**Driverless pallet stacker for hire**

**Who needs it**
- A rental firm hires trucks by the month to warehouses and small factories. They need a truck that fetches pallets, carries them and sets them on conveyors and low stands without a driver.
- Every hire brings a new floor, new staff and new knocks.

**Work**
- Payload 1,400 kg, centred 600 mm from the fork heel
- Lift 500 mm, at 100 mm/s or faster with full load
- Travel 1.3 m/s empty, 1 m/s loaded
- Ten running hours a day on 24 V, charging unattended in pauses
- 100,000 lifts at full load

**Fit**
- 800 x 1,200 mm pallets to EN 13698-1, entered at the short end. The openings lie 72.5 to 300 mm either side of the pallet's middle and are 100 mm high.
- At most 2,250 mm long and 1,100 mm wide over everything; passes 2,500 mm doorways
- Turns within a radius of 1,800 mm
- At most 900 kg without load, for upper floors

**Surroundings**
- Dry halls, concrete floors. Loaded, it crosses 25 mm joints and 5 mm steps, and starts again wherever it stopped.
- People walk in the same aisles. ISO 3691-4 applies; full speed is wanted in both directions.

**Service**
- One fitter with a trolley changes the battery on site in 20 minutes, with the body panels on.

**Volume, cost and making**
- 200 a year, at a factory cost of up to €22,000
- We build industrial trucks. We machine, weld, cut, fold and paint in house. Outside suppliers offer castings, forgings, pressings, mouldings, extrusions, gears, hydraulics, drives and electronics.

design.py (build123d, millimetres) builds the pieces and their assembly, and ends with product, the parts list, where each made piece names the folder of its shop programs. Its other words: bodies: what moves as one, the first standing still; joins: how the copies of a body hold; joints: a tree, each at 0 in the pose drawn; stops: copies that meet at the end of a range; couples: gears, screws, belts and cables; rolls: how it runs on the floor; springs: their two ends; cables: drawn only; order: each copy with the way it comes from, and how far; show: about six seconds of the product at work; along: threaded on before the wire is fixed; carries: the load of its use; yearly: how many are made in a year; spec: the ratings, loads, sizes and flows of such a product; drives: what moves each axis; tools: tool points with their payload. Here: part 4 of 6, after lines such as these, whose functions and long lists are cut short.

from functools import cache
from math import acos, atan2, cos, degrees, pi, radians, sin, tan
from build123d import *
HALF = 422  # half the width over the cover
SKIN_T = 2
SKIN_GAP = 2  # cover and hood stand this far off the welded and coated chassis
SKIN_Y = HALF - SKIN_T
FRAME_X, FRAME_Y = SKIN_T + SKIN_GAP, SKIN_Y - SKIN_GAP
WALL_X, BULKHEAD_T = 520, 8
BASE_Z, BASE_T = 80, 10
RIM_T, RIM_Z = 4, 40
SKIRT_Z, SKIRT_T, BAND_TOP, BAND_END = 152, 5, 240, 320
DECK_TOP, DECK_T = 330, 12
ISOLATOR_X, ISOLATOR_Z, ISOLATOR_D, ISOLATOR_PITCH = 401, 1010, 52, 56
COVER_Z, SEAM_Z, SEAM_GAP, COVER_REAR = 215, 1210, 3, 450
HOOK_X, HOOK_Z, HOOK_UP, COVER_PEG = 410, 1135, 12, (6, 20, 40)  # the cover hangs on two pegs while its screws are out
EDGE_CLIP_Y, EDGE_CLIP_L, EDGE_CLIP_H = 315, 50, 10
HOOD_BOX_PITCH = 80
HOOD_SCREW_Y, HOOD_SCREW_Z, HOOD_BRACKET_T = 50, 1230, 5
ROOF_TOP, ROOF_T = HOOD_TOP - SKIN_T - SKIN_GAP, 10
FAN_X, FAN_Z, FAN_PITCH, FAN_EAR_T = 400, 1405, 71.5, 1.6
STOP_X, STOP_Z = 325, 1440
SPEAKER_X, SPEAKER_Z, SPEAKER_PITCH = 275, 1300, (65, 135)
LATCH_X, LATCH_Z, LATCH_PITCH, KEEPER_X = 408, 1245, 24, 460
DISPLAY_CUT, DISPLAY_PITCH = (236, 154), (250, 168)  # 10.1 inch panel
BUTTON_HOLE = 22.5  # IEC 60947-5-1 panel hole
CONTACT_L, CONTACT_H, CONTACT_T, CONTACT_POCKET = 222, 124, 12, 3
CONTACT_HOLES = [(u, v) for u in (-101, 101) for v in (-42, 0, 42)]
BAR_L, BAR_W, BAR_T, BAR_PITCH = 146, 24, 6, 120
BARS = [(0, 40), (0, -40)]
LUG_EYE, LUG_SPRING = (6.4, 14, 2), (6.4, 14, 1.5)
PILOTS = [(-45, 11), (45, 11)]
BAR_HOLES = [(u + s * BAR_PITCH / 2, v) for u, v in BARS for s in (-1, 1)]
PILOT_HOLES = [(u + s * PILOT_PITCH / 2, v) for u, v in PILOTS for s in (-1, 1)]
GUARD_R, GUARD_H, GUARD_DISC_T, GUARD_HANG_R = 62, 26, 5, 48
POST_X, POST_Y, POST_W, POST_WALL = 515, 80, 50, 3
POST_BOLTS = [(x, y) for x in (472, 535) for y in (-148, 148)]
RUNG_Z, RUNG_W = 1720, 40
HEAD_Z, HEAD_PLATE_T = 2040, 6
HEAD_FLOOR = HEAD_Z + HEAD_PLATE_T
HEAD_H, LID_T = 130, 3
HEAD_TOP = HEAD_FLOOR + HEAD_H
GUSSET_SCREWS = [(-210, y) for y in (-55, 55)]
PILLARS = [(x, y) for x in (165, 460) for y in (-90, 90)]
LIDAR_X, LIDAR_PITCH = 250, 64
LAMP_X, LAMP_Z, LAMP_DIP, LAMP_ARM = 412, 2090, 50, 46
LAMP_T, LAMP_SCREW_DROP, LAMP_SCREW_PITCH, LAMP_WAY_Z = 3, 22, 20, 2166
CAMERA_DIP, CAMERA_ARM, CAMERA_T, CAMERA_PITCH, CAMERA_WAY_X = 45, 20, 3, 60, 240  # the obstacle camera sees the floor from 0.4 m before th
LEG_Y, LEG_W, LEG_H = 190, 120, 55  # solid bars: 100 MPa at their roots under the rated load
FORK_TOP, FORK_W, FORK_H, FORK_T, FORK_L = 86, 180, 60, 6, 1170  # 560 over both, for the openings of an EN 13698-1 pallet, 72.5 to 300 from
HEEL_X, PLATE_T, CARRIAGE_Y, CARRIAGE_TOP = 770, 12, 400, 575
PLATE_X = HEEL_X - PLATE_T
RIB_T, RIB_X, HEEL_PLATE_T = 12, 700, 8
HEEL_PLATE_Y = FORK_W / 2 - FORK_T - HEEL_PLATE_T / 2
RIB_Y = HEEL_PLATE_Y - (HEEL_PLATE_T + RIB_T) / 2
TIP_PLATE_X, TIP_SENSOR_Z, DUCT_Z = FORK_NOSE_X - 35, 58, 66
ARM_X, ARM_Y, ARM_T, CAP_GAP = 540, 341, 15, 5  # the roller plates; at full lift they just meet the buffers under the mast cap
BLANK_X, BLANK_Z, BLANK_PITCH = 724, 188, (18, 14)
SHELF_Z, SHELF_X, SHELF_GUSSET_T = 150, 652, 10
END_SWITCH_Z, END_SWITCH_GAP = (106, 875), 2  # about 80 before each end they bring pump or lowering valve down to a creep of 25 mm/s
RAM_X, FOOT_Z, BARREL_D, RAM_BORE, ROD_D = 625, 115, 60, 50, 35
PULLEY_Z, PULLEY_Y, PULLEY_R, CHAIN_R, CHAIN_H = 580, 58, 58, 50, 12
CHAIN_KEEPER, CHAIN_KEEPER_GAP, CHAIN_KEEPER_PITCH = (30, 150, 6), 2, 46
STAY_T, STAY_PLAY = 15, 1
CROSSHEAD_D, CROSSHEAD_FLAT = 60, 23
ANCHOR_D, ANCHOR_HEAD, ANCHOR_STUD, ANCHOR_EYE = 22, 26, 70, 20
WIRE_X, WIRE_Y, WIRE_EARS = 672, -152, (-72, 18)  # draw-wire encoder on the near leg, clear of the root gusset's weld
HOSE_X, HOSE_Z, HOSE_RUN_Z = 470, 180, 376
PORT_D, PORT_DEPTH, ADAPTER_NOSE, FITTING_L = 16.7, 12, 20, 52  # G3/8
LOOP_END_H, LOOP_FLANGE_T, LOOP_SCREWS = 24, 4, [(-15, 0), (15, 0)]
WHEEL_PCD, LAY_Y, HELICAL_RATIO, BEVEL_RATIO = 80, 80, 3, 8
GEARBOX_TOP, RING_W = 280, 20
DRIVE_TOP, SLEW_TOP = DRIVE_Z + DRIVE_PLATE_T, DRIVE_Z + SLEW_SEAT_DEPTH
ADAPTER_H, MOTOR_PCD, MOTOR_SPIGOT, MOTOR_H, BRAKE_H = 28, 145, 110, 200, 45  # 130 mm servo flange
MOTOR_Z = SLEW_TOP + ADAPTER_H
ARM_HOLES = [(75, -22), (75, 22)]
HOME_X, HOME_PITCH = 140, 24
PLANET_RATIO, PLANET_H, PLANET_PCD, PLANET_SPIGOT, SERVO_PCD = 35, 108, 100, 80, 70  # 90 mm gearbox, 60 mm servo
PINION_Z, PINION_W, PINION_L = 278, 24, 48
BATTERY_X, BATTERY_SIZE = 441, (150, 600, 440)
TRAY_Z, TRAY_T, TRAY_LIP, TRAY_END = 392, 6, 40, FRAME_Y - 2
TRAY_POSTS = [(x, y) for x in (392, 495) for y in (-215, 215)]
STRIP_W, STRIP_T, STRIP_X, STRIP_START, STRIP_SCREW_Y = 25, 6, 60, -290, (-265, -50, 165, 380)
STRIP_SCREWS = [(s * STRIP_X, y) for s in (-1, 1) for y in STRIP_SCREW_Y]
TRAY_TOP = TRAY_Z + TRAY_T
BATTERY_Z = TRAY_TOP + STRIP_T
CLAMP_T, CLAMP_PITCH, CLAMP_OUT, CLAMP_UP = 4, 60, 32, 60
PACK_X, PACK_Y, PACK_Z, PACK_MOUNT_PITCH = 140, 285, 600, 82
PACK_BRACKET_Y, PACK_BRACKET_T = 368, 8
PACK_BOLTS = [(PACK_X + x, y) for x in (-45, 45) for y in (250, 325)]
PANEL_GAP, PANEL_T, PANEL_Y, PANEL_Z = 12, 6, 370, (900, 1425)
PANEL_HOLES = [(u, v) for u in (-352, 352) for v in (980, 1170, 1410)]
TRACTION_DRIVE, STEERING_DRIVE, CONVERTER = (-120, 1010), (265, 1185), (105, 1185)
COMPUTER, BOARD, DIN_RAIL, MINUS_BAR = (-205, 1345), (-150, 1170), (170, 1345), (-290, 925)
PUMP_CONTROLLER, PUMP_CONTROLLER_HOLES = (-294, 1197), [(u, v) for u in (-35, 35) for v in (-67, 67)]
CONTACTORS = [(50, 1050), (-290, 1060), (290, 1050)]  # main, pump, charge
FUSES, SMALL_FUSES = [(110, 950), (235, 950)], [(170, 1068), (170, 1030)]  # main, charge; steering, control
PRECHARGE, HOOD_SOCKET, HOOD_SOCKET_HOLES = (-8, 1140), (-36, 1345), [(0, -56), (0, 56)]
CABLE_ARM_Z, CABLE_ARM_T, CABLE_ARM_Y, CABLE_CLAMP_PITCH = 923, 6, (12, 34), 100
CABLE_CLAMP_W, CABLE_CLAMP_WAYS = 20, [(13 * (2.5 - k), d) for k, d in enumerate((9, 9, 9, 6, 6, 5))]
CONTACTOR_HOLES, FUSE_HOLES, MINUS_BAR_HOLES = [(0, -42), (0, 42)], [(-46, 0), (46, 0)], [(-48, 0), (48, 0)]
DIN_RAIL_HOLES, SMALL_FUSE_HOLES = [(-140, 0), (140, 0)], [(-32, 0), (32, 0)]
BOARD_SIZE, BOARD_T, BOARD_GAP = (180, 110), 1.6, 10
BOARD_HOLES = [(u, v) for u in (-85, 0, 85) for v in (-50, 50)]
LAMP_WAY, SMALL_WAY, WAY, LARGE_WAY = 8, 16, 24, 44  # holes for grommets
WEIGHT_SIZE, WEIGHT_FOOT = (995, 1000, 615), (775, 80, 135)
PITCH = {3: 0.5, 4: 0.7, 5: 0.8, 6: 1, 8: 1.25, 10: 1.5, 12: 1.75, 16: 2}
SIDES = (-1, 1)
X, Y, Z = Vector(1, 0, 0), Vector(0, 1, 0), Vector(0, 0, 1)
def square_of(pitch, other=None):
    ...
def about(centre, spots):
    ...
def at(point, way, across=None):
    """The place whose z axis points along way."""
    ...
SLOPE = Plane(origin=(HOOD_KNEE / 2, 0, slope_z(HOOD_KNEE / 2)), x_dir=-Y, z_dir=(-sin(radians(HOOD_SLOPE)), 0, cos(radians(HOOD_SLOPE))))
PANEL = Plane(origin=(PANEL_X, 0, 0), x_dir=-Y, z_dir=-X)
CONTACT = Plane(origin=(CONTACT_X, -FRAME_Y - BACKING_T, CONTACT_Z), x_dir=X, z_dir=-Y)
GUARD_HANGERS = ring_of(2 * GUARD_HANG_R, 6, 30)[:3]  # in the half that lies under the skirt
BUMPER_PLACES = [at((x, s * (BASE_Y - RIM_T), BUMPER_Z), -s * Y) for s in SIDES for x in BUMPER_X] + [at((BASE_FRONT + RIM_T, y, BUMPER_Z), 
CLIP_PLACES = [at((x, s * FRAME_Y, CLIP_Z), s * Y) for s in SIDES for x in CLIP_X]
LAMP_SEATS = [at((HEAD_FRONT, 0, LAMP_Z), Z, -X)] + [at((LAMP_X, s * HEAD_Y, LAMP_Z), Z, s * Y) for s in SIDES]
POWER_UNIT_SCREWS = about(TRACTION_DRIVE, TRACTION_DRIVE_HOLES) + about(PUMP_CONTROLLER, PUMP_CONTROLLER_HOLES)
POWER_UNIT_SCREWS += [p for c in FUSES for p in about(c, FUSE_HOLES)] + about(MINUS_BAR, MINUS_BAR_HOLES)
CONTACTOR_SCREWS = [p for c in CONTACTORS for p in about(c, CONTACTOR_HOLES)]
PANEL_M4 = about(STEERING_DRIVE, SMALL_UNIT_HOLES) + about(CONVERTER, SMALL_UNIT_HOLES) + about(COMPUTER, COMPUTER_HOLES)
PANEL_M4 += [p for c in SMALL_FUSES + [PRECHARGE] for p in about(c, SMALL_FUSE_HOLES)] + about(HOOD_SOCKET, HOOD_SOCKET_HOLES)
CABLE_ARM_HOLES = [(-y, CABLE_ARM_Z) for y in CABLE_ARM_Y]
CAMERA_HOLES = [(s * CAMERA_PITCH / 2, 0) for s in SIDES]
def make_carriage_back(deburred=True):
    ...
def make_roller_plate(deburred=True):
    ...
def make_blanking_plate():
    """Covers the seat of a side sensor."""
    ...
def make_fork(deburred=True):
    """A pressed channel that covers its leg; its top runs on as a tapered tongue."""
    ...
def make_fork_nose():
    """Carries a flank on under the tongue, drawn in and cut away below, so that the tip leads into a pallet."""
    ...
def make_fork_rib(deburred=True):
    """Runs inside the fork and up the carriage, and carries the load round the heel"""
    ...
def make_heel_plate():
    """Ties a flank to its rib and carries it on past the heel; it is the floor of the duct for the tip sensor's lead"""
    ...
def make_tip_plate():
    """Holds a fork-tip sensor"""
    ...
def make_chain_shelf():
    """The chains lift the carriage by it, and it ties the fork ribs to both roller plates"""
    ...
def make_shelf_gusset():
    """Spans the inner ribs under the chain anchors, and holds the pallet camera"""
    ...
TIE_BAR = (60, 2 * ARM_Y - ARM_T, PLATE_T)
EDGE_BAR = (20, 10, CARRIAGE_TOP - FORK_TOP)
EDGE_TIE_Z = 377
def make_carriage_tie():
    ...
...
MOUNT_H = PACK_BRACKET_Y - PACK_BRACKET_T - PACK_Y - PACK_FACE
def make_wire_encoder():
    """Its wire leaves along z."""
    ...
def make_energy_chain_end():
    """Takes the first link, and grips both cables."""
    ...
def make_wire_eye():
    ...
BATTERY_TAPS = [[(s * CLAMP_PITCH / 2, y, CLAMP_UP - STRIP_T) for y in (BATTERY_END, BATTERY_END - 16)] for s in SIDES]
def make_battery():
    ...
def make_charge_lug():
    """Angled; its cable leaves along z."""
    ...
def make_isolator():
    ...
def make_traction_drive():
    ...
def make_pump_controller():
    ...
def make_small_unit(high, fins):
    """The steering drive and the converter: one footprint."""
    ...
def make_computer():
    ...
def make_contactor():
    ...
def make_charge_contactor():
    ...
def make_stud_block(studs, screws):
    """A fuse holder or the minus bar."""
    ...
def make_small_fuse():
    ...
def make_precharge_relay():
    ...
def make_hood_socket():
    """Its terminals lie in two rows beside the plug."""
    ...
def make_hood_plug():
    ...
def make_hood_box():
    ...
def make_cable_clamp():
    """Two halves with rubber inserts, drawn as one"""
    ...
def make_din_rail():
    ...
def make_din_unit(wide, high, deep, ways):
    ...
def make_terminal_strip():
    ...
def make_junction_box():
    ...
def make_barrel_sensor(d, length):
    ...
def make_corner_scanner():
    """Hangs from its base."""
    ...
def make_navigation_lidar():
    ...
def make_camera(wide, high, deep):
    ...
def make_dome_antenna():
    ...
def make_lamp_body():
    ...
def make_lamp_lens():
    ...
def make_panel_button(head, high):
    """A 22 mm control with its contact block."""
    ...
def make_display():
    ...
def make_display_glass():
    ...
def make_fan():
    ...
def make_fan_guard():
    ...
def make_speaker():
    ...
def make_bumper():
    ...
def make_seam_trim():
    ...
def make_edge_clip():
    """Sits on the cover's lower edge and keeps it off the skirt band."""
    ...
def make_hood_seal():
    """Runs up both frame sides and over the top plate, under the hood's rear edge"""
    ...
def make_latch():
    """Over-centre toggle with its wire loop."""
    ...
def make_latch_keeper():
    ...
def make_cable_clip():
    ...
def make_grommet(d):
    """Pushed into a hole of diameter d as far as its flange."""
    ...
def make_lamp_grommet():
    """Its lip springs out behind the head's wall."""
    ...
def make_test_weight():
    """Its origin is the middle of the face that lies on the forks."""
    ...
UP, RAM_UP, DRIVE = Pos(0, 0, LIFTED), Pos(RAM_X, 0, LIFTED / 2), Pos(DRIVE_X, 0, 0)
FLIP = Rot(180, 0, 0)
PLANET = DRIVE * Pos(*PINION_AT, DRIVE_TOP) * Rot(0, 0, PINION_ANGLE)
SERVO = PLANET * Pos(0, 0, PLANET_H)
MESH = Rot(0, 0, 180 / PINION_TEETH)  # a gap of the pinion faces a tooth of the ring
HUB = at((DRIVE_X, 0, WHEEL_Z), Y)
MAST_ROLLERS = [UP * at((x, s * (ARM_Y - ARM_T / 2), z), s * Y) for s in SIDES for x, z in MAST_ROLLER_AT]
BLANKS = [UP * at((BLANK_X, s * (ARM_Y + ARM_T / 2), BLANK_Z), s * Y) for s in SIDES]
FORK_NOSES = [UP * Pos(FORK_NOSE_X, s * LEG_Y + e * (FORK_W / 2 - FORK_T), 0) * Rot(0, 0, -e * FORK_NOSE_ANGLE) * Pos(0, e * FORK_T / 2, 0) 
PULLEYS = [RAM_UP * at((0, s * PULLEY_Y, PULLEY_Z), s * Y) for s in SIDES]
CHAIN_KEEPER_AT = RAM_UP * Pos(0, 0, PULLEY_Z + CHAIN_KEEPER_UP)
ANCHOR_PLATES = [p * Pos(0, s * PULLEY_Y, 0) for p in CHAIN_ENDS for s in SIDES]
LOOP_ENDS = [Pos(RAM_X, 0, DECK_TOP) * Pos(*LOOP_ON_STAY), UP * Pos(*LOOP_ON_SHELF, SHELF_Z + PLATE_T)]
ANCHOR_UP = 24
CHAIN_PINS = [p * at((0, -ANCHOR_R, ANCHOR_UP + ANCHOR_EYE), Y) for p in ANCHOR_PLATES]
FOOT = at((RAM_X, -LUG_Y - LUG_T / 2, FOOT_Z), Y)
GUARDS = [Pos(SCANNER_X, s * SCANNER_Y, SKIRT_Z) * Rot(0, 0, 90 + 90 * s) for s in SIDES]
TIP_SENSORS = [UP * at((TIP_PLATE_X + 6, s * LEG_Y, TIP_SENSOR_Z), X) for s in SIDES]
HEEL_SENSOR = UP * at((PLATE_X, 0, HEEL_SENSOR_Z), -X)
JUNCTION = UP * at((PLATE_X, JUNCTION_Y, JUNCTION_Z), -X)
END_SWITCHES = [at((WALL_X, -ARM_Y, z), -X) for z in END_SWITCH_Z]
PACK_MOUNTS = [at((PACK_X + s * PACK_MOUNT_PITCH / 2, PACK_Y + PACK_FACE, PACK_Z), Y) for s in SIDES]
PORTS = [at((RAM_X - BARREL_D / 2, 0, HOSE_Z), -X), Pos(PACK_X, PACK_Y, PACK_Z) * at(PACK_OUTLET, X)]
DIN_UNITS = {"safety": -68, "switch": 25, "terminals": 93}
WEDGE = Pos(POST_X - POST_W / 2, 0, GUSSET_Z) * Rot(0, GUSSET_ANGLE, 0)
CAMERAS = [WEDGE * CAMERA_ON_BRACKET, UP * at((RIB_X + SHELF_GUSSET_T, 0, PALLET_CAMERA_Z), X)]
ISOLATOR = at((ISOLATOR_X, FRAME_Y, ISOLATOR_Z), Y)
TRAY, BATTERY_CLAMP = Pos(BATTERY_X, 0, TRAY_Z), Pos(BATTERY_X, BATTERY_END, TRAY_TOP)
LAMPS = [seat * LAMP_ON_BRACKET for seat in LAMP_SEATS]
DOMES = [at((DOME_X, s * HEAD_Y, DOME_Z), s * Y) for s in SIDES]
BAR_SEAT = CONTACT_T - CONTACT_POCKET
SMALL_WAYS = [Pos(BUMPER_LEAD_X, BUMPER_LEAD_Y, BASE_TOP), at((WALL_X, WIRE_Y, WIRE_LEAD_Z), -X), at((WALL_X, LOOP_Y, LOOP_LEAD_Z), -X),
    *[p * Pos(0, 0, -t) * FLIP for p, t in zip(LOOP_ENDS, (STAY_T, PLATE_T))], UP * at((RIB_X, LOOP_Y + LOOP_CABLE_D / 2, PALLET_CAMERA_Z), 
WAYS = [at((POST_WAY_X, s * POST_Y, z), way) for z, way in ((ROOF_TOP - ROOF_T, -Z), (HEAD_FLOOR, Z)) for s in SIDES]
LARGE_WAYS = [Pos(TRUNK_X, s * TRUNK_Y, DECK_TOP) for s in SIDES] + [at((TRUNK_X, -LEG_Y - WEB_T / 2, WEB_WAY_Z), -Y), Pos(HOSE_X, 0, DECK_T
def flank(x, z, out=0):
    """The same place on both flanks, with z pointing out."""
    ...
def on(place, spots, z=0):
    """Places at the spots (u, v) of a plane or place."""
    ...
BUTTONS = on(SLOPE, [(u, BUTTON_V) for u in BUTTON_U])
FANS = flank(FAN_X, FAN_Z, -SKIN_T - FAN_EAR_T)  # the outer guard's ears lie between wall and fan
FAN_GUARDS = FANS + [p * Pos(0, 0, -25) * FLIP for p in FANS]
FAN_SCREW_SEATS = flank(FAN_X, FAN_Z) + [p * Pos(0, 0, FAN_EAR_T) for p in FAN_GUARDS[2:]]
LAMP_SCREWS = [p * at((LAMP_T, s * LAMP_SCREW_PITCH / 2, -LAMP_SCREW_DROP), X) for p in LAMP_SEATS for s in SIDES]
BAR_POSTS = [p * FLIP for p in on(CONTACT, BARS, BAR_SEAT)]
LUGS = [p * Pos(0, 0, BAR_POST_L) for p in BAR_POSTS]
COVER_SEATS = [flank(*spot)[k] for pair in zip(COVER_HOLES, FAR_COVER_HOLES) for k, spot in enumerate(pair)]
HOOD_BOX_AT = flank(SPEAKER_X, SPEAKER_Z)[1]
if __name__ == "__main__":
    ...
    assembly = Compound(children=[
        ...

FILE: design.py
        DRIVE * Pos(0, 0, SLEW_TOP) * make_motor_adapter(),  # Motor adapter-1
        DRIVE * Pos(0, 0, MOTOR_Z) * make_stop_arm(),  # Stop arm-1
        *[p * make_cap_screw(8, 16) for p in on(DRIVE, ARM_HOLES, MOTOR_Z + 6)],  # Stop arm screw
        DRIVE * Pos(HOME_X, 0, DRIVE_TOP) * make_home_switch(),  # Home switch-1
        *[p * make_cap_screw(3, 16) for p in on(DRIVE, HOME_HOLES, DRIVE_TOP + 8)],  # Home switch screw
        DRIVE * make_gearbox_case(),  # Gearbox case-1
        DRIVE * make_gearbox_input(),  # Gearbox input-1
        DRIVE * Pos(0, LAY_Y, 0) * make_gearbox_layshaft(),  # Gearbox layshaft-1
        HUB * make_gearbox_output(),  # Gearbox output-1
        HUB * make_drive_wheel(),  # Drive wheel-1
        *[p * FLIP * make_cap_screw(12, 25) for p in on(HUB, WHEEL_HOLES, -7)],  # Wheel bolt
        DRIVE * Pos(0, 0, MOTOR_Z) * make_traction_stator(),  # Traction stator-1
        DRIVE * Pos(0, 0, MOTOR_Z) * make_traction_rotor(),  # Traction rotor-1
        *[p * make_cap_screw(8, 30) for p in on(DRIVE, MOTOR_HOLES, MOTOR_Z + 14)],  # Traction motor screw
        DRIVE * Pos(0, 0, BRAKE_Z) * make_brake_case(),  # Brake case-1
        DRIVE * Pos(0, 0, BRAKE_Z) * make_brake_disc(),  # Brake disc-1
        *[p * make_cap_screw(6, 55) for p in on(DRIVE, BRAKE_HOLES, ENCODER_Z)],  # Brake screw
        DRIVE * Pos(0, 0, ENCODER_Z) * make_encoder_case(),  # Encoder case-1
        DRIVE * Pos(0, 0, ENCODER_Z) * make_encoder_disc(),  # Encoder disc-1
        *[p * make_cap_screw(3, 8) for p in on(DRIVE, ENCODER_HOLES, ENCODER_Z + 2)],  # Encoder screw
        PLANET * make_planetary_case(),  # Steering gearbox case-1
        PLANET * MESH * make_planetary_output(),  # Steering gearbox output-1
        PLANET * make_planetary_input(),  # Steering gearbox input-1
        *[p * make_cap_screw(6, 20) for p in on(PLANET, PLANET_HOLES, 10)],  # Steering gearbox screw
        PLANET * MESH * Pos(0, 0, PINION_Z - DRIVE_TOP) * make_pinion(),  # Pinion-1
        PLANET * Pos(0, 0, PINION_Z - DRIVE_TOP) * FLIP * make_ring(8.4, 32, 4),  # Pinion washer-1
        PLANET * Pos(0, 0, PINION_Z - DRIVE_TOP - 4) * FLIP * make_cap_screw(8, 20),  # Pinion screw-1
        SERVO * make_servo_stator(),  # Steering stator-1
        SERVO * make_servo_rotor(),  # Steering rotor-1
        *[p * make_cap_screw(4, 16) for p in on(SERVO, SERVO_HOLES, 8)],  # Steering motor screw
        # Carriage
        UP * Pos(PLATE_X, 0, 0) * make_carriage_back(),  # Carriage back-1
        *[UP * Pos(0, s * ARM_Y, 0) * make_roller_plate() for s in SIDES],  # Roller plate
        *[UP * Pos(0, s * LEG_Y, 0) * make_fork() for s in SIDES],  # Fork
        *[p * make_fork_nose() for p in FORK_NOSES],  # Fork nose
        *[UP * Pos(0, s * LEG_Y + e * RIB_Y, 0) * make_fork_rib() for s in SIDES for e in SIDES],  # Fork rib
        *[UP * Pos(0, s * LEG_Y + e * HEEL_PLATE_Y, 0) * make_heel_plate() for s in SIDES for e in SIDES],  # Heel plate
        *[UP * Pos(TIP_PLATE_X, s * LEG_Y, 0) * make_tip_plate() for s in SIDES],  # Tip plate
        UP * Pos(0, 0, SHELF_Z) * make_chain_shelf(),  # Chain shelf-1
        UP * Pos(RIB_X, 0, 0) * make_shelf_gusset(),  # Shelf gusset-1
        UP * Pos(PLATE_X - TIE_BAR[0] / 2, 0, CARRIAGE_TOP - PLATE_T / 2) * make_carriage_tie(),  # Carriage tie-1
        *[UP * Pos(PLATE_X - EDGE_BAR[0] / 2, s * (CARRIAGE_Y - EDGE_BAR[1] / 2), CARRIAGE_TOP - EDGE_BAR[2] / 2) * make_edge_bar() for s in SIDES],  # Edge bar
        *[UP * Pos(PLATE_X, s * (ARM_Y + ARM_T / 2), EDGE_TIE_Z) * Rot(90 - 90 * s, 0, 0) * make_edge_gusset() for s in SIDES],  # Edge gusset
        *[p * make_mast_roller_stub() for p in MAST_ROLLERS],  # Mast roller stub
        *[p * make_mast_roller_inner() for p in MAST_ROLLERS],  # Mast roller inner
        *[p * make_mast_roller_ring() for p in MAST_ROLLERS],  # Mast roller ring
        *[p * make_blanking_plate() for p in BLANKS],  # Blanking plate
        *[p * make_button_screw(4, 10) for b in BLANKS for p in on(b, square_of(*BLANK_PITCH), SKIN_T)],  # Blanking screw
        CAMERAS[1] * make_camera(124, 30, 26),  # Pallet camera-1
        *[p * FLIP * make_cap_screw(4, 16) for p in on(CAMERAS[1], CAMERA_HOLES, -SHELF_GUSSET_T)],  # Pallet camera screw
        *[p * Pos(0, 0, 24) * make_barrel_sensor(18, 55) for p in TIP_SENSORS],  # Tip sensor
        HEEL_SENSOR * FLIP * Pos(0, 0, PLATE_T - 1) * make_barrel_sensor(18, 55),  # Pallet sensor-1
        *[p * make_nut(18, thin=True) for p in TIP_SENSORS + [HEEL_SENSOR]],  # Sensor nut
        JUNCTION * make_junction_box(),  # Junction box-1
        *[p * make_cap_screw(4, 45) for p in on(JUNCTION, [(s * 18, 0) for s in SIDES], 36)],  # Junction box screw
        UP * at((WIRE_X, WIRE_Y, SHELF_Z), -Z) * make_wire_eye(),  # Wire eye-1
        # Cylinder and chains
        Pos(RAM_X, 0, 0) * make_cylinder_barrel(),  # Cylinder barrel-1
        RAM_UP * make_cylinder_rod(),  # Cylinder rod-1
        FOOT * make_foot_pin(),  # Foot pin-1
        FOOT * Pos(0, 0, FOOT_GRIP + 0.05) * make_circlip(),  # Foot circlip-1
        RAM_UP * Pos(0, 0, PULLEY_Z) * Rot(90, 0, 0) * make_crosshead(),  # Crosshead-1
        RAM_UP * at((12.48 + 16, 0, PULLEY_Z), X) * make_set_screw(8, 16),  # Crosshead set screw-1
        *[p * make_pulley() for p in PULLEYS],  # Pulley
        *[p * make_sheave_inner() for p in PULLEYS],  # Pulley bearing inner
        *[p * make_sheave_outer() for p in PULLEYS],  # Pulley bearing outer
        *[p * Pos(0, 0, BEARING_END + 0.05) * make_circlip() for p in PULLEYS],  # Pulley circlip
        *[p * FLIP * Pos(0, 0, BEARING_END + 0.05) * make_bore_circlip() for p in PULLEYS],  # Pulley bore circlip
        CHAIN_KEEPER_AT * make_chain_keeper(),  # Chain keeper-1
        *[p * FLIP * make_ring(6.4, 14, CHAIN_KEEPER_UP - CROSSHEAD_FLAT) for p in on(CHAIN_KEEPER_AT, CHAIN_KEEPER_HOLES)],  # Chain keeper spacer
        *[p * make_cap_screw(6, 55) for p in on(CHAIN_KEEPER_AT, CHAIN_KEEPER_HOLES, CHAIN_KEEPER[2])],  # Chain keeper screw
        *[p * make_energy_chain_end() for p in LOOP_ENDS],  # Energy chain end
        *[p * make_cap_screw(4, 10) for end in LOOP_ENDS for p in on(end, LOOP_SCREWS, LOOP_FLANGE_T)],  # Energy chain screw
        *[p * Pos(0, 0, ANCHOR_UP) * make_chain_anchor() for p in ANCHOR_PLATES],  # Chain anchor
        *[p * make_chain_pin() for p in CHAIN_PINS],  # Chain pin
        *[p * Pos(0, 0, CHAIN_PIN_GRIP + 0.025) * make_e_clip() for p in CHAIN_PINS],  # Chain pin clip
        *[p * make_nut(16, thin=True) for p in ANCHOR_PLATES],  # Anchor lock nut
        *[p * Pos(0, 0, -t) * FLIP * make_nut(16) for p, t in zip(ANCHOR_PLATES, (STAY_T, STAY_T, PLATE_T, PLATE_T))],  # Anchor nut
        Pos(WIRE_X, WIRE_Y, BASE_Z) * make_wire_encoder(),  # Height encoder-1
        *[Pos(WIRE_X + u, WIRE_Y, BASE_Z + 4) * make_cap_screw(5, 12) for u in WIRE_EARS],  # Height encoder screw
        *[p * FLIP * Pos(0, 0, ARM_X - WALL_X - END_SWITCH_GAP) * make_barrel_sensor(12, 45) for p in END_SWITCHES],  # End switch
        *[p * make_nut(12, thin=True) for p in END_SWITCHES],  # End switch nut
        Pos(0, 0, DECK_TOP) * make_pack_bracket(),  # Pack bracket-1
        *[p * make_cap_screw(8, 20) for p in on(Pos(), PACK_BOLTS, DECK_TOP + PACK_BRACKET_T)],  # Pack bracket screw
        Pos(PACK_X, PACK_Y, PACK_Z) * make_power_pack(),  # Power pack-1
        *[p * make_ring(10.5, 30, MOUNT_H) for p in PACK_MOUNTS],  # Pack spacer
        *[p * Pos(0, 0, MOUNT_H + PACK_BRACKET_T) * make_cap_screw(10, 35) for p in PACK_MOUNTS],  # Pack mount screw
        *[p * make_port_adapter() for p in PORTS],  # Port adapter
        *[p * make_hose_fitting() for p in PORTS],  # Hose fitting
        # Battery and panel
        *[p * make_tray_post() for p in on(Pos(), TRAY_POSTS, DECK_TOP)],  # Tray post
        TRAY * make_battery_tray(),  # Battery tray-1
        *[p * make_sunk_screw(6, 16) for p in on(Pos(), TRAY_POSTS, TRAY_TOP)],  # Tray screw
        *[TRAY * Pos(s * STRIP_X, 0, TRAY_T) * make_slide_strip() for s in SIDES],  # Slide strip
        *[p * make_sunk_screw(4, 12) for p in on(TRAY, STRIP_SCREWS, TRAY_T + STRIP_T)],  # Strip screw
        Pos(BATTERY_X, 0, BATTERY_Z) * make_battery(),  # Battery-1
        BATTERY_CLAMP * make_battery_clamp(),  # Battery clamp-1
        *[BATTERY_CLAMP * at((s * CLAMP_PITCH / 2, CLAMP_T, CLAMP_UP), Y) * make_cap_screw(8, 16) for s in SIDES],  # Battery screw
        *[BATTERY_CLAMP * Pos(s * CLAMP_PITCH / 2, CLAMP_OUT, CLAMP_T) * make_cap_screw(8, 12) for s in SIDES],  # Clamp screw
        ISOLATOR * make_isolator(),  # Battery isolator-1
        *[p * make_cap_screw(5, 16) for p in on(ISOLATOR, square_of(ISOLATOR_PITCH), 6)],  # Isolator screw
        *[p * make_standoff(6, PANEL_GAP, 6) for p in on(PANEL, PANEL_HOLES, -PANEL_T - PANEL_GAP)],  # Panel standoff
        Location(PANEL) * make_panel(),  # Panel-1
        *[p * make_cap_screw(6, 12) for p in on(PANEL, PANEL_HOLES)],  # Panel screw
        *[p * make_traction_drive() for p in on(PANEL, [TRACTION_DRIVE])],  # Traction drive
        *[p * make_pump_controller() for p in on(PANEL, [PUMP_CONTROLLER])],  # Pump controller
        *[p * make_small_unit(38, 0) for p in on(PANEL, [STEERING_DRIVE])],  # Steering drive
        *[p * make_small_unit(46, 7) for p in on(PANEL, [CONVERTER])],  # Converter
        *[p * make_computer() for p in on(PANEL, [COMPUTER])],  # Computer
        *[p * make_contactor() for p in on(PANEL, CONTACTORS[:2])],  # Contactor
        on(PANEL, CONTACTORS)[2] * make_charge_contactor(),  # Charge contactor-1
        *[p * make_precharge_relay() for p in on(PANEL, [PRECHARGE])],  # Precharge relay
        *[p * make_hood_socket() for p in on(PANEL, [HOOD_SOCKET])],  # Hood socket
        *[p * make_hood_plug() for p in on(PANEL, [HOOD_SOCKET])],  # Hood plug
        Pos(0, 0, CABLE_ARM_Z) * make_cable_arm(),  # Cable arm-1
        *[p * make_cap_screw(5, 12) for p in on(PANEL, CABLE_ARM_HOLES, CABLE_ARM_T)],  # Cable arm screw
        DRIVE * Pos(0, 0, CABLE_ARM_Z) * make_cable_clamp(),  # Cable clamp-1
        *[DRIVE * at((s * CABLE_CLAMP_PITCH / 2, CABLE_CLAMP_W / 2, CABLE_ARM_Z), Y) * make_cap_screw(5, 30) for s in SIDES],  # Cable clamp screw
        on(PANEL, FUSES)[0] * make_stud_block((-26, 26), FUSE_HOLES),  # Main fuse-1
        on(PANEL, FUSES)[1] * make_stud_block((-26, 26), FUSE_HOLES),  # Charge fuse-1
        on(PANEL, SMALL_FUSES)[0] * make_small_fuse(),  # Steering fuse-1
        on(PANEL, SMALL_FUSES)[1] * make_small_fuse(),  # Control fuse-1
        *[p * make_stud_block((-27, -9, 9, 27), MINUS_BAR_HOLES) for p in on(PANEL, [MINUS_BAR])],  # Minus bar
        *[p * make_cap_screw(5, 16) for p in on(PANEL, POWER_UNIT_SCREWS, 8)],  # Power unit screw
        *[p * make_cap_screw(5, 12) for p in on(PANEL, CONTACTOR_SCREWS, 4)],  # Contactor screw
        *[p * make_cap_screw(4, 10) for p in on(PANEL, PANEL_M4, 4)],  # Control unit screw
        *[p * make_din_rail() for p in on(PANEL, [DIN_RAIL])],  # DIN rail
        *[p * make_button_screw(4, 6) for p in on(PANEL, about(DIN_RAIL, DIN_RAIL_HOLES), 1)],  # DIN rail screw
        *[p * make_din_unit(135, 100, 84, 6) for p in on(PANEL, about(DIN_RAIL, [(DIN_UNITS["safety"], 0)]))],  # Safety controller
        *[p * make_din_unit(45, 100, 76, 1) for p in on(PANEL, about(DIN_RAIL, [(DIN_UNITS["switch"], 0)]))],  # Ethernet switch
        *[p * make_din_unit(84, 60, 48, 12) for p in on(PANEL, about(DIN_RAIL, [(DIN_UNITS["terminals"], 0)]))],  # Terminal row
        *[p * make_standoff(3, BOARD_GAP, 5) for p in on(PANEL, about(BOARD, BOARD_HOLES))],  # Board standoff
        *[p * make_io_board() for p in on(PANEL, [BOARD], BOARD_GAP)],  # IO board
        *[p * make_cap_screw(3, 8) for p in on(PANEL, about(BOARD, BOARD_HOLES), BOARD_GAP + BOARD_T)],  # Board screw
        # Charging contacts, scanners and bumper
        Location(CONTACT) * make_contact_backing(),  # Contact backing-1
        Location(CONTACT) * make_contact_plate(),  # Contact plate-1
        *[p * make_cap_screw(5, 16) for p in on(CONTACT, CONTACT_HOLES, CONTACT_T - 5)],  # Contact plate screw
        *[p * Rot(0, 0, turned) * make_contact_bar() for p, turned in zip(on(CONTACT, BARS, BAR_SEAT), (0, 180))],  # Contact bar
        *[p * make_contact_post() for p in BAR_POSTS],  # Contact post
        *[p * make_sunk_screw(6, 25) for p in on(CONTACT, BAR_HOLES, BAR_SEAT + BAR_T)],  # Contact bar screw
        *[p * FLIP * make_ring(*WASHER[6]) for p in on(CONTACT, BAR_HOLES)],  # Contact bar washer
        *[p * FLIP * make_nut(6, locking=True) for p in on(CONTACT, BAR_HOLES, -WASHER[6][2])],  # Contact bar nut
        *[p * make_charge_lug() for p in LUGS],  # Charge lug
        *[p * Pos(0, 0, LUG_EYE[2]) * make_ring(*LUG_SPRING) for p in LUGS],  # Charge lug washer
        *[p * Pos(0, 0, LUG_EYE[2] + LUG_SPRING[2]) * make_cap_screw(6, 16) for p in LUGS],  # Charge lug screw
        *[p * make_pilot_contact() for p in on(CONTACT, PILOTS, BAR_SEAT)],  # Pilot contact
        *[p * make_sunk_screw(3, 25) for p in on(CONTACT, PILOT_HOLES, BAR_SEAT + BAR_T)],  # Pilot screw
        *[p * FLIP * make_nut(3) for p in on(CONTACT, PILOT_HOLES)],  # Pilot nut
        *[g * make_guard_disc() for g in GUARDS],  # Guard disc
        *[g * Pos(0, 0, -GUARD_DISC_T - GUARD_H / 2) * make_guard_ring() for g in GUARDS],  # Guard ring
        *[g * Pos(0, 0, -GUARD_DISC_T) * make_corner_scanner() for g in GUARDS],  # Corner scanner
        *[p * make_sunk_screw(3, 10) for g in GUARDS for p in on(g, SCANNER_HOLES)],  # Scanner screw
        *[p * make_cap_screw(5, 12) for g in GUARDS for p in on(g, GUARD_HANGERS, SKIRT_T)],  # Guard screw
        Pos() * make_bumper(),  # Bumper-1
        *[p * make_cap_screw(6, 12) for p in BUMPER_PLACES],  # Bumper screw
        *[p * Pos(0, 0, -SKIRT_T) * FLIP * make_cable_clip() for p in CLIP_PLACES],  # Cable clip
        *[p * make_sunk_screw(4, 12) for p in CLIP_PLACES],  # Cable clip screw

        *[p * make_grommet(SMALL_WAY) for p in SMALL_WAYS],  # Small grommet
        *[p * make_grommet(WAY) for p in WAYS],  # Grommet
        *[p * make_grommet(LARGE_WAY) for p in LARGE_WAYS],  # Large grommet
        # Post and head
        Pos(0, 0, ROOF_TOP) * make_post_foot(),  # Post foot-1
        *[p * make_cap_screw(10, 20) for p in on(Pos(), POST_BOLTS, POST_Z)],  # Post bolt
        *[Pos(POST_X, s * POST_Y, POST_Z) * make_post() for s in SIDES],  # Post
        Pos(POST_X, 0, RUNG_Z) * make_rung(),  # Rung-1
        Pos(0, 0, HEAD_Z) * make_head_plate(),  # Head plate-1
        WEDGE * make_head_gusset(),  # Head gusset-1
        Pos(POST_X + POST_W / 2 - HEAD_PLATE_T, 0, 0) * make_head_upstand(),  # Head upstand-1
        Pos() * make_head_wall(),  # Head wall-1
        Pos() * make_head_side(),  # Head side-1
        *[p * make_standoff(5, HEAD_H, 6) for p in on(Pos(), PILLARS, HEAD_FLOOR)],  # Head pillar
        Pos(0, 0, HEAD_TOP) * make_head_lid(),  # Head lid-1
        *[p * make_button_screw(5, 10) for p in on(Pos(), PILLARS, HEAD_TOP + LID_T)],  # Lid screw
        Pos(LIDAR_X, 0, HEAD_TOP + LID_T) * make_navigation_lidar(),  # Navigation lidar-1
        *[p * FLIP * make_cap_screw(5, 12) for p in on(Pos(LIDAR_X, 0, HEAD_TOP), square_of(LIDAR_PITCH))],  # Lidar screw
        CAMERAS[0] * make_camera(90, 24, 16),  # Obstacle camera-1
        WEDGE * make_camera_bracket(),  # Camera bracket-1
        *[p * FLIP * make_button_screw(4, 6) for p in on(WEDGE, GUSSET_SCREWS)],  # Camera bracket screw
        *[p * FLIP * make_cap_screw(4, 10) for p in on(CAMERAS[0], CAMERA_HOLES, -CAMERA_T)],  # Camera screw
        *[p * make_dome_antenna() for p in DOMES],  # Dome antenna
        *[p * Pos(0, 0, -SKIN_T) * FLIP * make_nut(16, thin=True) for p in DOMES],  # Antenna nut
        *[p * make_lamp_bracket() for p in LAMP_SEATS],  # Lamp bracket
        *[p * make_button_screw(4, 12) for p in LAMP_SCREWS],  # Lamp bracket screw
        *[p * FLIP * Pos(0, 0, LAMP_T + SKIN_T) * make_nut(4, locking=True) for p in LAMP_SCREWS],  # Lamp bracket nut
        *[p * Pos(0, 0, -LAMP_T) * make_lamp_body() for p in LAMPS],  # Lamp body
        *[p * Pos(0, 0, -LAMP_T) * make_lamp_lens() for p in LAMPS],  # Lamp lens
        *[p * make_nut(8, thin=True) for p in LAMPS],  # Lamp nut
        *[p * at((0, 0, LAMP_WAY_Z - LAMP_Z), X) * make_lamp_grommet() for p in LAMP_SEATS],  # Lamp grommet
        Pos(LAMP_X - 45, 0, HEAD_FLOOR) * make_terminal_strip(),  # Head terminals-1
        *[Pos(LAMP_X - 45, s * 30, HEAD_FLOOR + 4) * make_cap_screw(4, 10) for s in SIDES],  # Head terminal screw
        # Cover and hood
        Pos() * make_cover(),  # Cover-1
        Pos(SKIN_T, 0, 0) * make_hood_bracket(),  # Hood bracket-1
        *[Pos(HOOK_X, s * (SKIN_Y - COVER_PEG[1] / 2), HOOK_Z) * make_cover_peg() for s in SIDES],  # Cover peg
        Pos() * make_seam_trim(),  # Seam trim-1
        *[Pos(0, s * EDGE_CLIP_Y, COVER_Z) * make_edge_clip() for s in SIDES],  # Edge clip
        *[p * Pos(0, 0, FRAME_Y - HALF) * make_ring(6.4, 24, SKIN_GAP) for p in COVER_SEATS],  # Cover spacer
        *[p * make_ring(*WASHER[6]) for p in COVER_SEATS],  # Cover washer
        *[p * Pos(0, 0, WASHER[6][2]) * make_button_screw(6, 16) for p in COVER_SEATS],  # Cover screw
        Pos() * make_hood_seal(),  # Hood seal-1
        Pos() * make_hood_wall(),  # Hood wall-1
        Pos() * make_hood_top(),  # Hood top-1
        *[at((0, s * HOOD_SCREW_Y, HOOD_SCREW_Z), -X) * make_button_screw(5, 8) for s in SIDES],  # Hood screw
        *[p * make_latch() for p in flank(LATCH_X, LATCH_Z)],  # Latch
        *[p * FLIP * make_button_screw(4, 6) for s in SIDES for p in flank(LATCH_X + s * LATCH_PITCH / 2, LATCH_Z, -SKIN_T)],  # Latch screw
        *[p * make_latch_keeper() for p in flank(KEEPER_X, LATCH_Z, FRAME_Y - HALF)],  # Latch keeper
        *[p * make_button_screw(3, 8) for s in SIDES for p in flank(KEEPER_X, LATCH_Z + s * 5, FRAME_Y + 2 - HALF)],  # Keeper screw
        *[p * FLIP * make_fan() for p in FANS],  # Fan
        *[p * make_fan_guard() for p in FAN_GUARDS],  # Fan guard
        *[p * make_button_screw(4, 12) for f in FAN_SCREW_SEATS for p in on(f, square_of(FAN_PITCH))],  # Fan screw
        flank(SPEAKER_X, SPEAKER_Z, -SKIN_T)[0] * FLIP * make_speaker(),  # Speaker-1
        *[p * make_button_screw(4, 10) for p in on(flank(SPEAKER_X, SPEAKER_Z)[0], square_of(*SPEAKER_PITCH))],  # Speaker screw
        HOOD_BOX_AT * Pos(0, 0, -SKIN_T) * FLIP * make_hood_box(),  # Hood box-1
        *[HOOD_BOX_AT * Pos(s * HOOD_BOX_PITCH / 2, 0, 0) * make_button_screw(4, 10) for s in SIDES],  # Hood box screw
        *[p * make_ring(BUTTON_HOLE, 60, 1) for p in flank(STOP_X, STOP_Z)],  # Stop plate
        *[p * make_panel_button(40, 28) for p in flank(STOP_X, STOP_Z, 1)],  # Stop button
        BUTTONS[0] * make_panel_button(30, 16),  # Key switch-1
        *[p * make_panel_button(30, 11) for p in BUTTONS[1:]],  # Push button
        *[p * Pos(0, 0, -SKIN_T) * FLIP * make_nut(22, thin=True) for p in flank(STOP_X, STOP_Z) + BUTTONS],  # Button nut
        Location(SLOPE) * make_display(),  # Display-1
        Location(SLOPE) * make_display_glass(),  # Display glass-1
        *[p * FLIP * make_cap_screw(4, 6) for p in on(SLOPE, square_of(*DISPLAY_PITCH), -SKIN_T)],  # Display screw
        UP * Pos(HEEL_X + 2 + WEIGHT_SIZE[0] / 2, 0, FORK_TOP) * make_test_weight(),  # Test weight-1
    ])


# ================================================================ Product
GREY, YELLOW, ZINC, BLACK = "#454a53 paint", "#e2aa0a paint", "zinc steel", "black plastic"
S355, S235, DC01, C45 = "structural steel S355", "mild steel S235", "steel DC01", "steel C45"


def made(material, finish, *names, **more):
    return {n: {"folder": n.lower().replace(" ", "_"), "material": material, "finish": finish, **more} for n in names}


def stock(size, *names, finish=None):
    return {n: {"bought": size, "finish": finish or (ZINC if size.startswith("ISO") and not size.startswith("ISO2338") else "steel")} for n in names}


def unit(name, what, finish, material, grams, threads=(), **more):
    return {name: {"bought": what, "finish": finish, "material": material, "grams": grams, **({"threads": list(threads)} if threads else {}), **more}}


def thread(d, start, end, male=False, pitch=None):
    return {"male": male, "d": d, "pitch": pitch or PITCH[d], "from": list(start), "to": list(end)}


def tapped(d, spots, z0, z1, pitch=None):
    return [thread(d, (u, v, z0), (u, v, z1), pitch=pitch) for u, v in spots]


def stud(d, z0, z1, pitch=None):
    return [thread(d, (0, 0, z0), (0, 0, z1), True, pitch)]


def copies(name, *numbers):
    """Name-1 to Name-n for one number, else the copies with those numbers."""
    return [f"{name}-{k}" for k in (range(1, numbers[0] + 1) if len(numbers) == 1 else numbers)]


def one(*names):
    return [f"{n}-1" for n in names]


def joined(how, *pairs):
    return [[a, b, how] for firsts, seconds in pairs for a in firsts for b in seconds]


def paired(how, firsts, seconds):
    return [[a, b, how] for a, b in zip(firsts, seconds)]


def put(names, way=None, travel=60, then=None):
    """A step of the order: from a way, or along two moves."""
    how = {} if way is None else {"from": list(way), "travel": travel} if then is None else {"path": [list(way), list(then)]}
    return {"put": [names] if isinstance(names, str) else names, **how}


def both(name, way=Y, travel=60, each=1):
    """The near copies from the near side, the far ones from the far side."""
    names = copies(name, 2 * each)
    return [put(names[:each], -way, travel), put(names[each:], way, travel)]


def group(name, *steps):
    return {"group": name, "steps": list(steps)}


def axis_of(place):
    return Plane(place).z_dir


def hinge(name, on_body, moves, place, **more):
    return {"name": name, "type": "hinge", "on": on_body, "moves": moves, "at": list(place.position), "axis": list(axis_of(place)), **more}


def slide(name, moves, point, low, high):
    return {"name": name, "type": "slide", "on": "frame", "moves": moves, "at": list(point), "axis": [0, 0, 1], "range": [low, high]}


O, PIPE_PITCH = [(0, 0)], 25.4 / 19
GEARBOX = "helical-bevel drive wheel gearbox 24:1, oil bath, taper roller bearings, lip seals"
TRACTION_MOTOR = "servo motor 24 V 1.5 kW 3000 rpm, 130 mm flange, keyed shafts"
PLANETARY = "planetary gearbox 35:1, 90 mm flange, keyed 22 mm shaft"
STEERING_MOTOR = "servo motor 24 V 400 W 3000 rpm with safety-rated absolute encoder, two outputs, 60 mm flange"
CASTOR = "swivel castor 100 x 50 polyurethane, 400 kg"
CYLINDER = "single-acting hydraulic cylinder 50/35 x 250, 21 MPa, with burst valve"
SLEWING = "sealed crossed roller slewing bearing RU178, 115 x 240 x 28"
MAST_ROLLER = "combined mast roller bearing 88.4 x 30, sealed, 22 kN on its profile, with adjustable side roller"
SHEAVE = "sealed full-complement roller bearing for sheaves SL04 5005, 25 x 47 x 30, 65 kN static"
BRAKE, ENCODER = "spring-applied brake 24 V 25 W 16 N m with hand release lever and varistor", "hollow-shaft safety encoder, sine and cosine, SIL 2, two outputs"
LAMP, DISPLAY = "red line lamp 24 V 5 W", "touch panel 10.1 inch 24 V 10 W, with brass inserts"

# Screws in tapped holes and plain nuts are set with medium threadlocker
PIECES = {
    **made(S355, GREY, "Base plate", "Web", "Deck", "Bulkhead", "Near side", "Far side", "Top plate", "Leg", "Sill", "Cheek", "Leg nose", "Rail", "Lug", "Stay plate"),
    **made(S355, GREY, "Leg gusset", "Root gusset", "Lifting eye", "Fork nose", "Bogie stop", "Guide tube", "Lamp bracket"),
    **made(S355, GREY, "Carriage back", "Roller plate", "Fork", "Fork rib", "Heel plate", "Chain shelf", "Shelf gusset", "Carriage tie", "Edge bar", "Drive plate"),
    **made(S235, GREY, "Rim", "Plinth", "Skirt band", "Scanner roof", "Mast cap", "Tip plate", "Edge gusset", "Battery tray", "Battery clamp", "Pack bracket"),
    **made(S235, GREY, "Guard disc", "Post foot", "Post", "Rung", "Head plate", "Head lid", "Head upstand", "Camera bracket", "Cable arm"),
    **made(DC01, GREY, "Guard ring", "Head gusset", "Head wall", "Head side", "Battery hatch", "Contact backing", "Blanking plate"),
    **made(DC01, YELLOW, "Cover", "Hood wall", "Hood top"), **made(S235, YELLOW, "Hood bracket", "Cover peg"),
    **made(S355, ZINC, "Bogie plate", "Castor carrier", "Stop arm", "Chain keeper"),
    **made(C45, ZINC, "Roller axle", "Bogie pin", "Foot pin", "Pulley"),
    **made(C45, "blackened steel", "Ring gear", "Motor adapter"),
    **made("alloy steel 42CrMo4", "blackened steel", "Crosshead", "Pinion"),
    **made("alloy steel 42CrMo4", ZINC, "Chain anchor", threads=stud(16, -ANCHOR_STUD, -4)),
    **made(C45, "chrome", "Guide pin", threads=stud(12, -GUIDE_FOOT, -4) + stud(12, GUIDE_L + GUIDE_STUD, GUIDE_L + M12_RELIEF[1])),
    **made("free-cutting steel 11SMnPb30", ZINC, "Tray post", threads=stud(8, -TRAY_STUD, -M8_RELIEF[1])),
    **made("spring steel", "blackened steel", "Castor spring"),
    **made("aluminium 5052-H32", "aluminium", "Panel"),
    **made("FR4", "green", "IO board"),
    **made("HDPE", "white plastic", "Slide strip"),
    **made("phenolic laminate", "#4f8f72 plastic", "Contact plate"),
    **made("copper", "silver", "Contact bar", "Contact post", "Pilot contact"),
    **stock("ISO4762 M3x8", "Board screw", "Encoder screw"), **stock("ISO4762 M3x16", "Home switch screw"),
    **stock("ISO4762 M4x6", "Display screw"), **stock("ISO4762 M4x10", "Control unit screw", "Head terminal screw", "Camera screw", "Energy chain screw"),
    **stock("ISO4762 M4x16", "Steering motor screw", "Pallet camera screw"), **stock("ISO4762 M4x45", "Junction box screw"),
    **stock("ISO4762 M5x12", "Height encoder screw", "Lidar screw", "Cable arm screw", "Guard screw", "Contactor screw"), **stock("ISO4762 M5x16", "Power unit screw", "Contact plate screw", "Isolator screw"),
    **stock("ISO4762 M5x30", "Cable clamp screw"),
    **stock("ISO4762 M6x12", "Panel screw", "Bumper screw"), **stock("ISO4762 M6x20", "Steering gearbox screw"), **stock("ISO4762 M6x55", "Brake screw", "Chain keeper screw"),
    **stock("ISO4762 M8x12", "Clamp screw"), **stock("ISO4762 M8x16", "Mast cap screw", "Stop arm screw", "Battery screw"),
    **stock("ISO4762 M8x20", "Pinion screw", "Pack bracket screw"), **stock("ISO4762 M8x30", "Castor screw", "Slewing outer screw", "Traction motor screw"), **stock("ISO4762 M8x80", "Slewing inner screw"),
    **stock("ISO4762 M10x20", "Post bolt"), **stock("ISO4762 M10x35", "Pack mount screw"), **stock("ISO4762 M12x35", "Steering stop screw"),
    **stock("ISO4762 M12x25", "Wheel bolt"), **stock("ISO4762 M12x30", "Drive bolt"),
    **stock("ISO7380 M3x8", "Keeper screw"), **stock("ISO7380 M4x6", "DIN rail screw", "Latch screw", "Camera bracket screw"), **stock("ISO7380 M4x12", "Lamp bracket screw", "Fan screw"),
    **stock("ISO7380 M4x10", "Speaker screw", finish="blackened steel"), **stock("ISO7380 M5x8", "Hood screw", finish="blackened steel"), **stock("ISO7380 M5x10", "Lid screw"),
    **stock("ISO7380 M6x16", "Cover screw"), **stock("ISO7380 M4x10", "Blanking screw", "Hood box screw"),
    **stock("ISO10642 M3x10", "Scanner screw"), **stock("ISO10642 M3x25", "Pilot screw"), **stock("ISO10642 M4x12", "Cable clip screw", finish="blackened steel"),
    **stock("ISO10642 M6x16", "Tray screw"), **stock("ISO10642 M4x12", "Strip screw"),
    **stock("ISO10642 M6x25", "Contact bar screw"), **stock("ISO7040 M6", "Contact bar nut"), **stock("ISO4762 M6x16", "Charge lug screw"),
    **stock("ISO4026 M6x10", "Bogie set screw"), **stock("ISO4026 M6x20", "Bogie keeper screw"), **stock("ISO4026 M8x16", "Crosshead set screw"),
    **stock("ISO4032 M3", "Pilot nut"), **stock("ISO4032 M16", "Anchor nut"),
    **stock("ISO10511 M4", "Lamp bracket nut"), **stock("ISO7040 M8", "Castor nut"), **stock("ISO7040 M12", "Guide foot nut", "Guide top nut"),
    **stock("ISO4035 M8", "Lamp nut"), **stock("ISO4035 M12x1", "End switch nut"), **stock("ISO4035 M16", "Anchor lock nut"), **stock("ISO4035 M16x1.5", "Antenna nut"),
    **stock("ISO7089 M6", "Cover washer", "Contact bar washer"),
    **stock("ISO2338 10x24", "Drive dowel"), **stock("DIN6799 4", "Chain pin clip"), **stock("FOOT 12x5", "Lift buffer", finish="black rubber"),
    **stock("BEARING 6204", "Roller bearing inner", "Roller bearing outer"),
    **unit("Pulley bearing inner", SHEAVE, "steel", "bearing steel 100Cr6", 130), **unit("Pulley bearing outer", SHEAVE, "steel", "bearing steel 100Cr6", 110),
    **unit("Pulley bore circlip", "circlip DIN 472 47 x 1.75", "blackened steel", "spring steel", 7, flexible=True),
    **unit("Foot circlip", "circlip DIN 471 25 x 1.2", "blackened steel", "spring steel", 2, flexible=True),
    **unit("Pulley circlip", "circlip DIN 471 25 x 1.2", "blackened steel", "spring steel", 2, flexible=True),
    **unit("Roller shim", "shim ring DIN 988 20 x 28 x 2", "steel", "steel", 5),
    **unit("Bogie bush", "wrapped bronze bush 20 x 23 x 10", "bronze", "bronze", 9),
    **unit("Guide bush", "wrapped bronze bush 20 x 23 x 20", "bronze", "bronze", 18),
    **unit("Guide washer", "hardened heavy washer DIN 6340 13 x 35 x 5", ZINC, "steel", 33),
    **unit("Drive shim", "laminated shim washer 13 x 24, peeled in steps of 0.05 to about 1", "steel", "steel", 2.5),
    **unit("Chain pin", "hardened connecting pin 5.08 x 25 for leaf chain LH0844, headed", "blackened steel", "steel", 5),
    **unit("Chain keeper spacer", "spacer sleeve 6.4 x 14 x 37", ZINC, "steel", 35),
    **unit("Steering stop sleeve", "spacer sleeve 13 x 24 x 22", ZINC, "steel", 55),
    **unit("Charge lug", "angled tube lug 25 mm2 M6", "silver", "copper", 14),
    **unit("Charge lug washer", "conical spring washer DIN 6796 6.4 x 14 x 1.5", ZINC, "spring steel", 1.4),  # drawn pressed flat
    **unit("Pinion washer", "shaft end washer 8.4 x 32 x 4", ZINC, "steel", 24),
    **unit("Hatch screw", "knurled thumb screw DIN 464 M6 x 10", ZINC, "steel", 28, stud(6, -10, 0)),
    **unit("Sensor nut", "sensor lock nut M18 x 1", "nickel", "brass", 8, tapped(18, O, 0, 4, 1)),
    **unit("Button nut", "panel ring nut M22 x 1", BLACK, "PA6", 2, tapped(22, O, 0, 5, 1)),
    **unit("Panel standoff", "hex standoff M6 x 12, male and female", ZINC, "steel", 7, stud(6, -6, 0) + tapped(6, O, PANEL_GAP, 2)),
    **unit("Board standoff", "hex standoff M3 x 10, male and female", "brass", "brass", 2, stud(3, -5, 0) + tapped(3, O, BOARD_GAP, 2)),
    **unit("Head pillar", "hex standoff M5 x 130, male and female", ZINC, "steel", 55, stud(5, -6, 0) + tapped(5, O, HEAD_H, HEAD_H - 12)),
    **unit("Load roller", "polyurethane load roller 80 x 70 on a steel hub", "#c9702a plastic", "steel", 750),
    **unit("Castor top", CASTOR, ZINC, "steel", 480),
    **unit("Castor fork", CASTOR, ZINC, "steel", 720), **unit("Castor wheel", CASTOR, "#c9702a plastic", "polyurethane", 1100),
    **unit("Drive wheel", "antistatic polyurethane drive wheel 230 x 75 on a cast rim, under 10 megohm", "#c9702a plastic", "cast iron", 6500),
    **unit("Mast roller stub", "weld stub 45 mm for a combined mast roller 88.4", "steel", S355, 650),
    **unit("Mast roller inner", MAST_ROLLER, "steel", "bearing steel 100Cr6", 210), **unit("Mast roller ring", MAST_ROLLER, "steel", "bearing steel 100Cr6", 850),
    **unit("Gearbox case", GEARBOX, "#30343a paint", "cast iron", 14000, tapped(8, INNER_HOLES, GEARBOX_TOP, GEARBOX_TOP - 16)),
    **unit("Gearbox output", GEARBOX, "steel", "steel", 4000, tapped(12, WHEEL_HOLES, 5, 21.9)),
    **unit("Gearbox layshaft", GEARBOX, "steel", "steel", 1500), **unit("Gearbox input", GEARBOX, "steel", "steel", 650),
    **unit("Slewing outer ring", SLEWING, "steel", "steel", 4100), **unit("Slewing inner ring", SLEWING, "steel", "steel", 2700),
    **unit("Traction stator", TRACTION_MOTOR, "black paint", "aluminium", 7500, tapped(6, BRAKE_HOLES, MOTOR_H, MOTOR_H - 14)),
    **unit("Traction rotor", TRACTION_MOTOR, "steel", "steel", 3500),
    **unit("Brake case", BRAKE, ZINC, "steel", 2200, tapped(3, ENCODER_HOLES, BRAKE_H, BRAKE_H - 9)), **unit("Brake disc", BRAKE, "steel", "steel", 250),
    **unit("Encoder case", ENCODER, BLACK, "aluminium", 130), **unit("Encoder disc", ENCODER, "steel", "steel", 30),
    **unit("Steering gearbox case", PLANETARY, "aluminium", "steel", 2300, tapped(4, SERVO_HOLES, PLANET_H, PLANET_H - 12)),
    **unit("Steering gearbox output", PLANETARY, "steel", "steel", 900, tapped(8, O, PINION_Z + 1 - DRIVE_TOP, PINION_Z + 23 - DRIVE_TOP)),
    **unit("Steering gearbox input", PLANETARY, "steel", "steel", 250),
    **unit("Steering stator", STEERING_MOTOR, "black paint", "aluminium", 1000), **unit("Steering rotor", STEERING_MOTOR, "steel", "steel", 400),
    **unit("Home switch", "inductive block sensor 24 V", "yellow plastic", "PBT", 25),
    **unit("Cylinder barrel", CYLINDER, "black paint", "steel", 4600, [thread(PORT_D, (-BARREL_D / 2, 0, HOSE_Z), (-14, 0, HOSE_Z), pitch=PIPE_PITCH)]),
    **unit("Cylinder rod", CYLINDER, "chrome", "steel", 3200),
    **unit("Power pack", "hydraulic power pack 24 V 2.2 kW, 6.8 L/min, relief valve 19 MPa, check valve, proportional lowering valve with hand override", "#30343a paint", "aluminium", 17000,
           [thread(10, (s * PACK_MOUNT_PITCH / 2, PACK_FACE, 0), (s * PACK_MOUNT_PITCH / 2, PACK_FACE - 18, 0)) for s in SIDES]
               + [thread(PORT_D, PACK_OUTLET, (40, PACK_OUTLET[1], 0), pitch=PIPE_PITCH)]),
    **unit("Port adapter", "straight adapter G3/8 male to G3/8 male, 60 degree cone, with bonded seal, 21 MPa", ZINC, "steel", 45,
           stud(PORT_D, -PORT_DEPTH, 0, PIPE_PITCH) + stud(PORT_D, ADAPTER_NOSE, 8, PIPE_PITCH)),
    **unit("Hose fitting", "swaged hose end with G3/8 swivel nut, 60 degree cone, 21 MPa", ZINC, "steel", 60, tapped(PORT_D, O, ADAPTER_NOSE - 10, ADAPTER_NOSE, PIPE_PITCH)),
    **unit("Pack spacer", "spacer sleeve 10.5 x 30 x 10", ZINC, "steel", 48),
    **unit("Height encoder", "draw-wire encoder 1 m, CANopen, 24 V", "aluminium", "aluminium", 400),
    **unit("Energy chain end", "flange end bracket with cable clamp, for an energy chain 15 x 16 inside, R60", BLACK, "PA6-GF30", 15),
    **unit("Wire eye", "draw-wire end fitting M5", "steel", "steel", 4, stud(5, -9, 0)),
    **unit("End switch", "inductive sensor M12 x 1, 24 V", "nickel", "brass", 25, stud(12, -39, -0.5, 1)),
    **unit("Tip sensor", "photoelectric sensor M18 x 1 with test input, 24 V", "nickel", "brass", 50, stud(18, -49, -0.5, 1)),
    **unit("Pallet sensor", "photoelectric sensor M18 x 1, short range, 24 V", "nickel", "brass", 50, stud(18, -49, -0.5, 1)),
    **unit("Junction box", "sensor junction box, 4 x M12", BLACK, "PBT", 110),
    **unit("Battery", "LiFePO4 battery 24 V 180 Ah in a steel case, with BMS protection, thermistor and 320 A plug", "#2c4a78 paint", "steel", 58000,
           [thread(8, *ends) for ends in BATTERY_TAPS]),
    **unit("Battery isolator", "battery isolator switch 24 V 250 A with lockable knob", "#c0282e plastic", "PA6-GF30 V0", 320),
    **unit("Traction drive", "servo drive 24 V 80 A, 200 A peak, CANopen, safe torque off, separate logic supply", "#30343a paint", "aluminium", 1700),
    **unit("Steering drive", "servo drive 24 V 20 A, 60 A peak, CANopen, safe torque off, separate logic supply", "#30343a paint", "aluminium", 500),
    **unit("Pump controller", "DC speed controller 24 V 250 A, CANopen, with precharge and separate logic supply", "#30343a paint", "aluminium", 1100),
    **unit("Converter", "isolated DC-DC converter 24 V to 24 V 240 W with remote enable", "aluminium", "aluminium", 650),
    **unit("Computer", "fanless industrial computer 24 V 40 W with CAN and WiFi", "#30343a paint", "aluminium", 1800),
    **unit("Contactor", "DC contactor 250 A, coil 24 V 6 W", BLACK, "PA6-GF30 V0", 450),
    **unit("Charge contactor", "two-pole DC contactor 125 A, coil 24 V 6 W", BLACK, "PA6-GF30 V0", 480),
    **unit("Precharge relay", "precharge module: relay 24 V 10 A with resistor 10 ohm 50 W", "aluminium", "aluminium", 120),
    **unit("Hood socket", "keyed panel socket, 32 ways and a data insert, with latch and terminals", "grey plastic", "PC V0", 180),
    **unit("Hood plug", "keyed cable plug, 32 ways and a data insert, with cable clamp", "grey plastic", "PC V0", 120),
    **unit("Hood box", "junction box with terminals and cable clamps, with brass inserts", "grey plastic", "PC V0", 220, tapped(4, [(s * HOOD_BOX_PITCH / 2, 0) for s in SIDES], 0, 10)),
    **unit("Cable clamp", "split cable clamp, six ways, with rubber inserts", BLACK, "PA6", 70),
    **unit("Main fuse", "bolt-down fuse 250 A in its holder", BLACK, "PA6-GF30 V0", 160),
    **unit("Charge fuse", "bolt-down fuse 100 A in its holder", BLACK, "PA6-GF30 V0", 150),
    **unit("Steering fuse", "bolt-down fuse 30 A in its holder", BLACK, "PA6-GF30 V0", 50),
    **unit("Control fuse", "bolt-down fuse 15 A in its holder", BLACK, "PA6-GF30 V0", 50),
    **unit("Minus bar", "insulated busbar 250 A, four studs", BLACK, "PA6-GF30 V0", 200),
    **unit("DIN rail", "top-hat rail 35 x 7.5 x 300", ZINC, "steel", 105),
    **unit("Safety controller", "two-channel safety controller 24 V 10 W with motion monitor, relay outputs, Ethernet and rail clip", "yellow plastic", "PC V0", 850),
    **unit("Ethernet switch", "Ethernet switch, 8 ports with PoE, 24 V 5 W, with rail clip", "#30343a paint", "aluminium", 350),
    **unit("Terminal row", "12 fused terminal blocks with rail clip", "grey plastic", "PA6 V0", 180),
    **unit("Head terminals", "terminal strip, 8 ways", "grey plastic", "PA6 V0", 40),
    **unit("Corner scanner", "safety laser scanner 270 degrees, 24 V 4 W, with brass inserts", BLACK, "PC", 170, tapped(3, SCANNER_HOLES, 0, -8)),
    **unit("Navigation lidar", "navigation lidar 360 degrees, 24 V 8 W", BLACK, "aluminium", 650, tapped(5, square_of(LIDAR_PITCH), 0, 12)),
    **unit("Obstacle camera", "depth camera, PoE 4 W", BLACK, "aluminium", 90, tapped(4, CAMERA_HOLES, 0, 8)),
    **unit("Pallet camera", "stereo camera, PoE 6 W", BLACK, "aluminium", 150, tapped(4, CAMERA_HOLES, 0, 8)),
    **unit("Dome antenna", "WiFi dome antenna 88 mm with M16 stud", "#b4b6bb plastic", "ASA", 140, stud(16, -13, 0, 1.5)),
    **unit("Lamp body", LAMP, "black paint", "aluminium", 150, stud(8, 9, 0)), **unit("Lamp lens", LAMP, "#f01418 plastic", "PC", 20),
    **unit("Stop button", "emergency stop button 40 mm, 2 NC, 22 mm mount", "#c0282e plastic", "PA6", 60, stud(22, -14, 0, 1)),
    **unit("Stop plate", "emergency stop legend disc 60 mm", "#d8c81e plastic", "PC", 3),
    **unit("Key switch", "key switch 24 V, 22 mm mount", "chrome", "zinc", 60, stud(22, -14, 0, 1)),
    **unit("Push button", "push button 24 V, 22 mm mount", BLACK, "PA6", 35, stud(22, -14, 0, 1)),
    **unit("Display", DISPLAY, "#30343a plastic", "ABS", 950, tapped(4, square_of(*DISPLAY_PITCH), 0, 5.5)), **unit("Display glass", DISPLAY, "#10161f plastic", "glass", 70),
    **unit("Fan", "fan 80 x 25, 24 V 2 W", BLACK, "PBT", 85, tapped(4, square_of(FAN_PITCH), 0, 25)),
    **unit("Fan guard", "wire finger guard for an 80 mm fan", "chrome", "steel", 16),
    **unit("Speaker", "voice alarm speaker 24 V 10 W", BLACK, "ABS", 320, tapped(4, square_of(*SPEAKER_PITCH), 0, 10)),
    **unit("Bumper", "pressure-sensitive safety edge on an aluminium rail, bent to template", "#4b4e52 plastic", "aluminium", 2100,
           [thread(6, (p * Pos(0, 0, -RIM_T)).position, (p * Pos(0, 0, -RIM_T - 10)).position) for p in BUMPER_PLACES]),
    **unit("Seam trim", "self-adhesive T-section rubber trim 17 mm", "#26282c rubber", "rubber EPDM", 120),
    **unit("Edge clip", "self-adhesive rubber U-channel for 2 mm sheet, 50 long", "#26282c rubber", "rubber EPDM", 3),
    **unit("Cover spacer", "self-adhesive nylon spacer washer 6.4 x 24 x 2", BLACK, "PA6", 1),
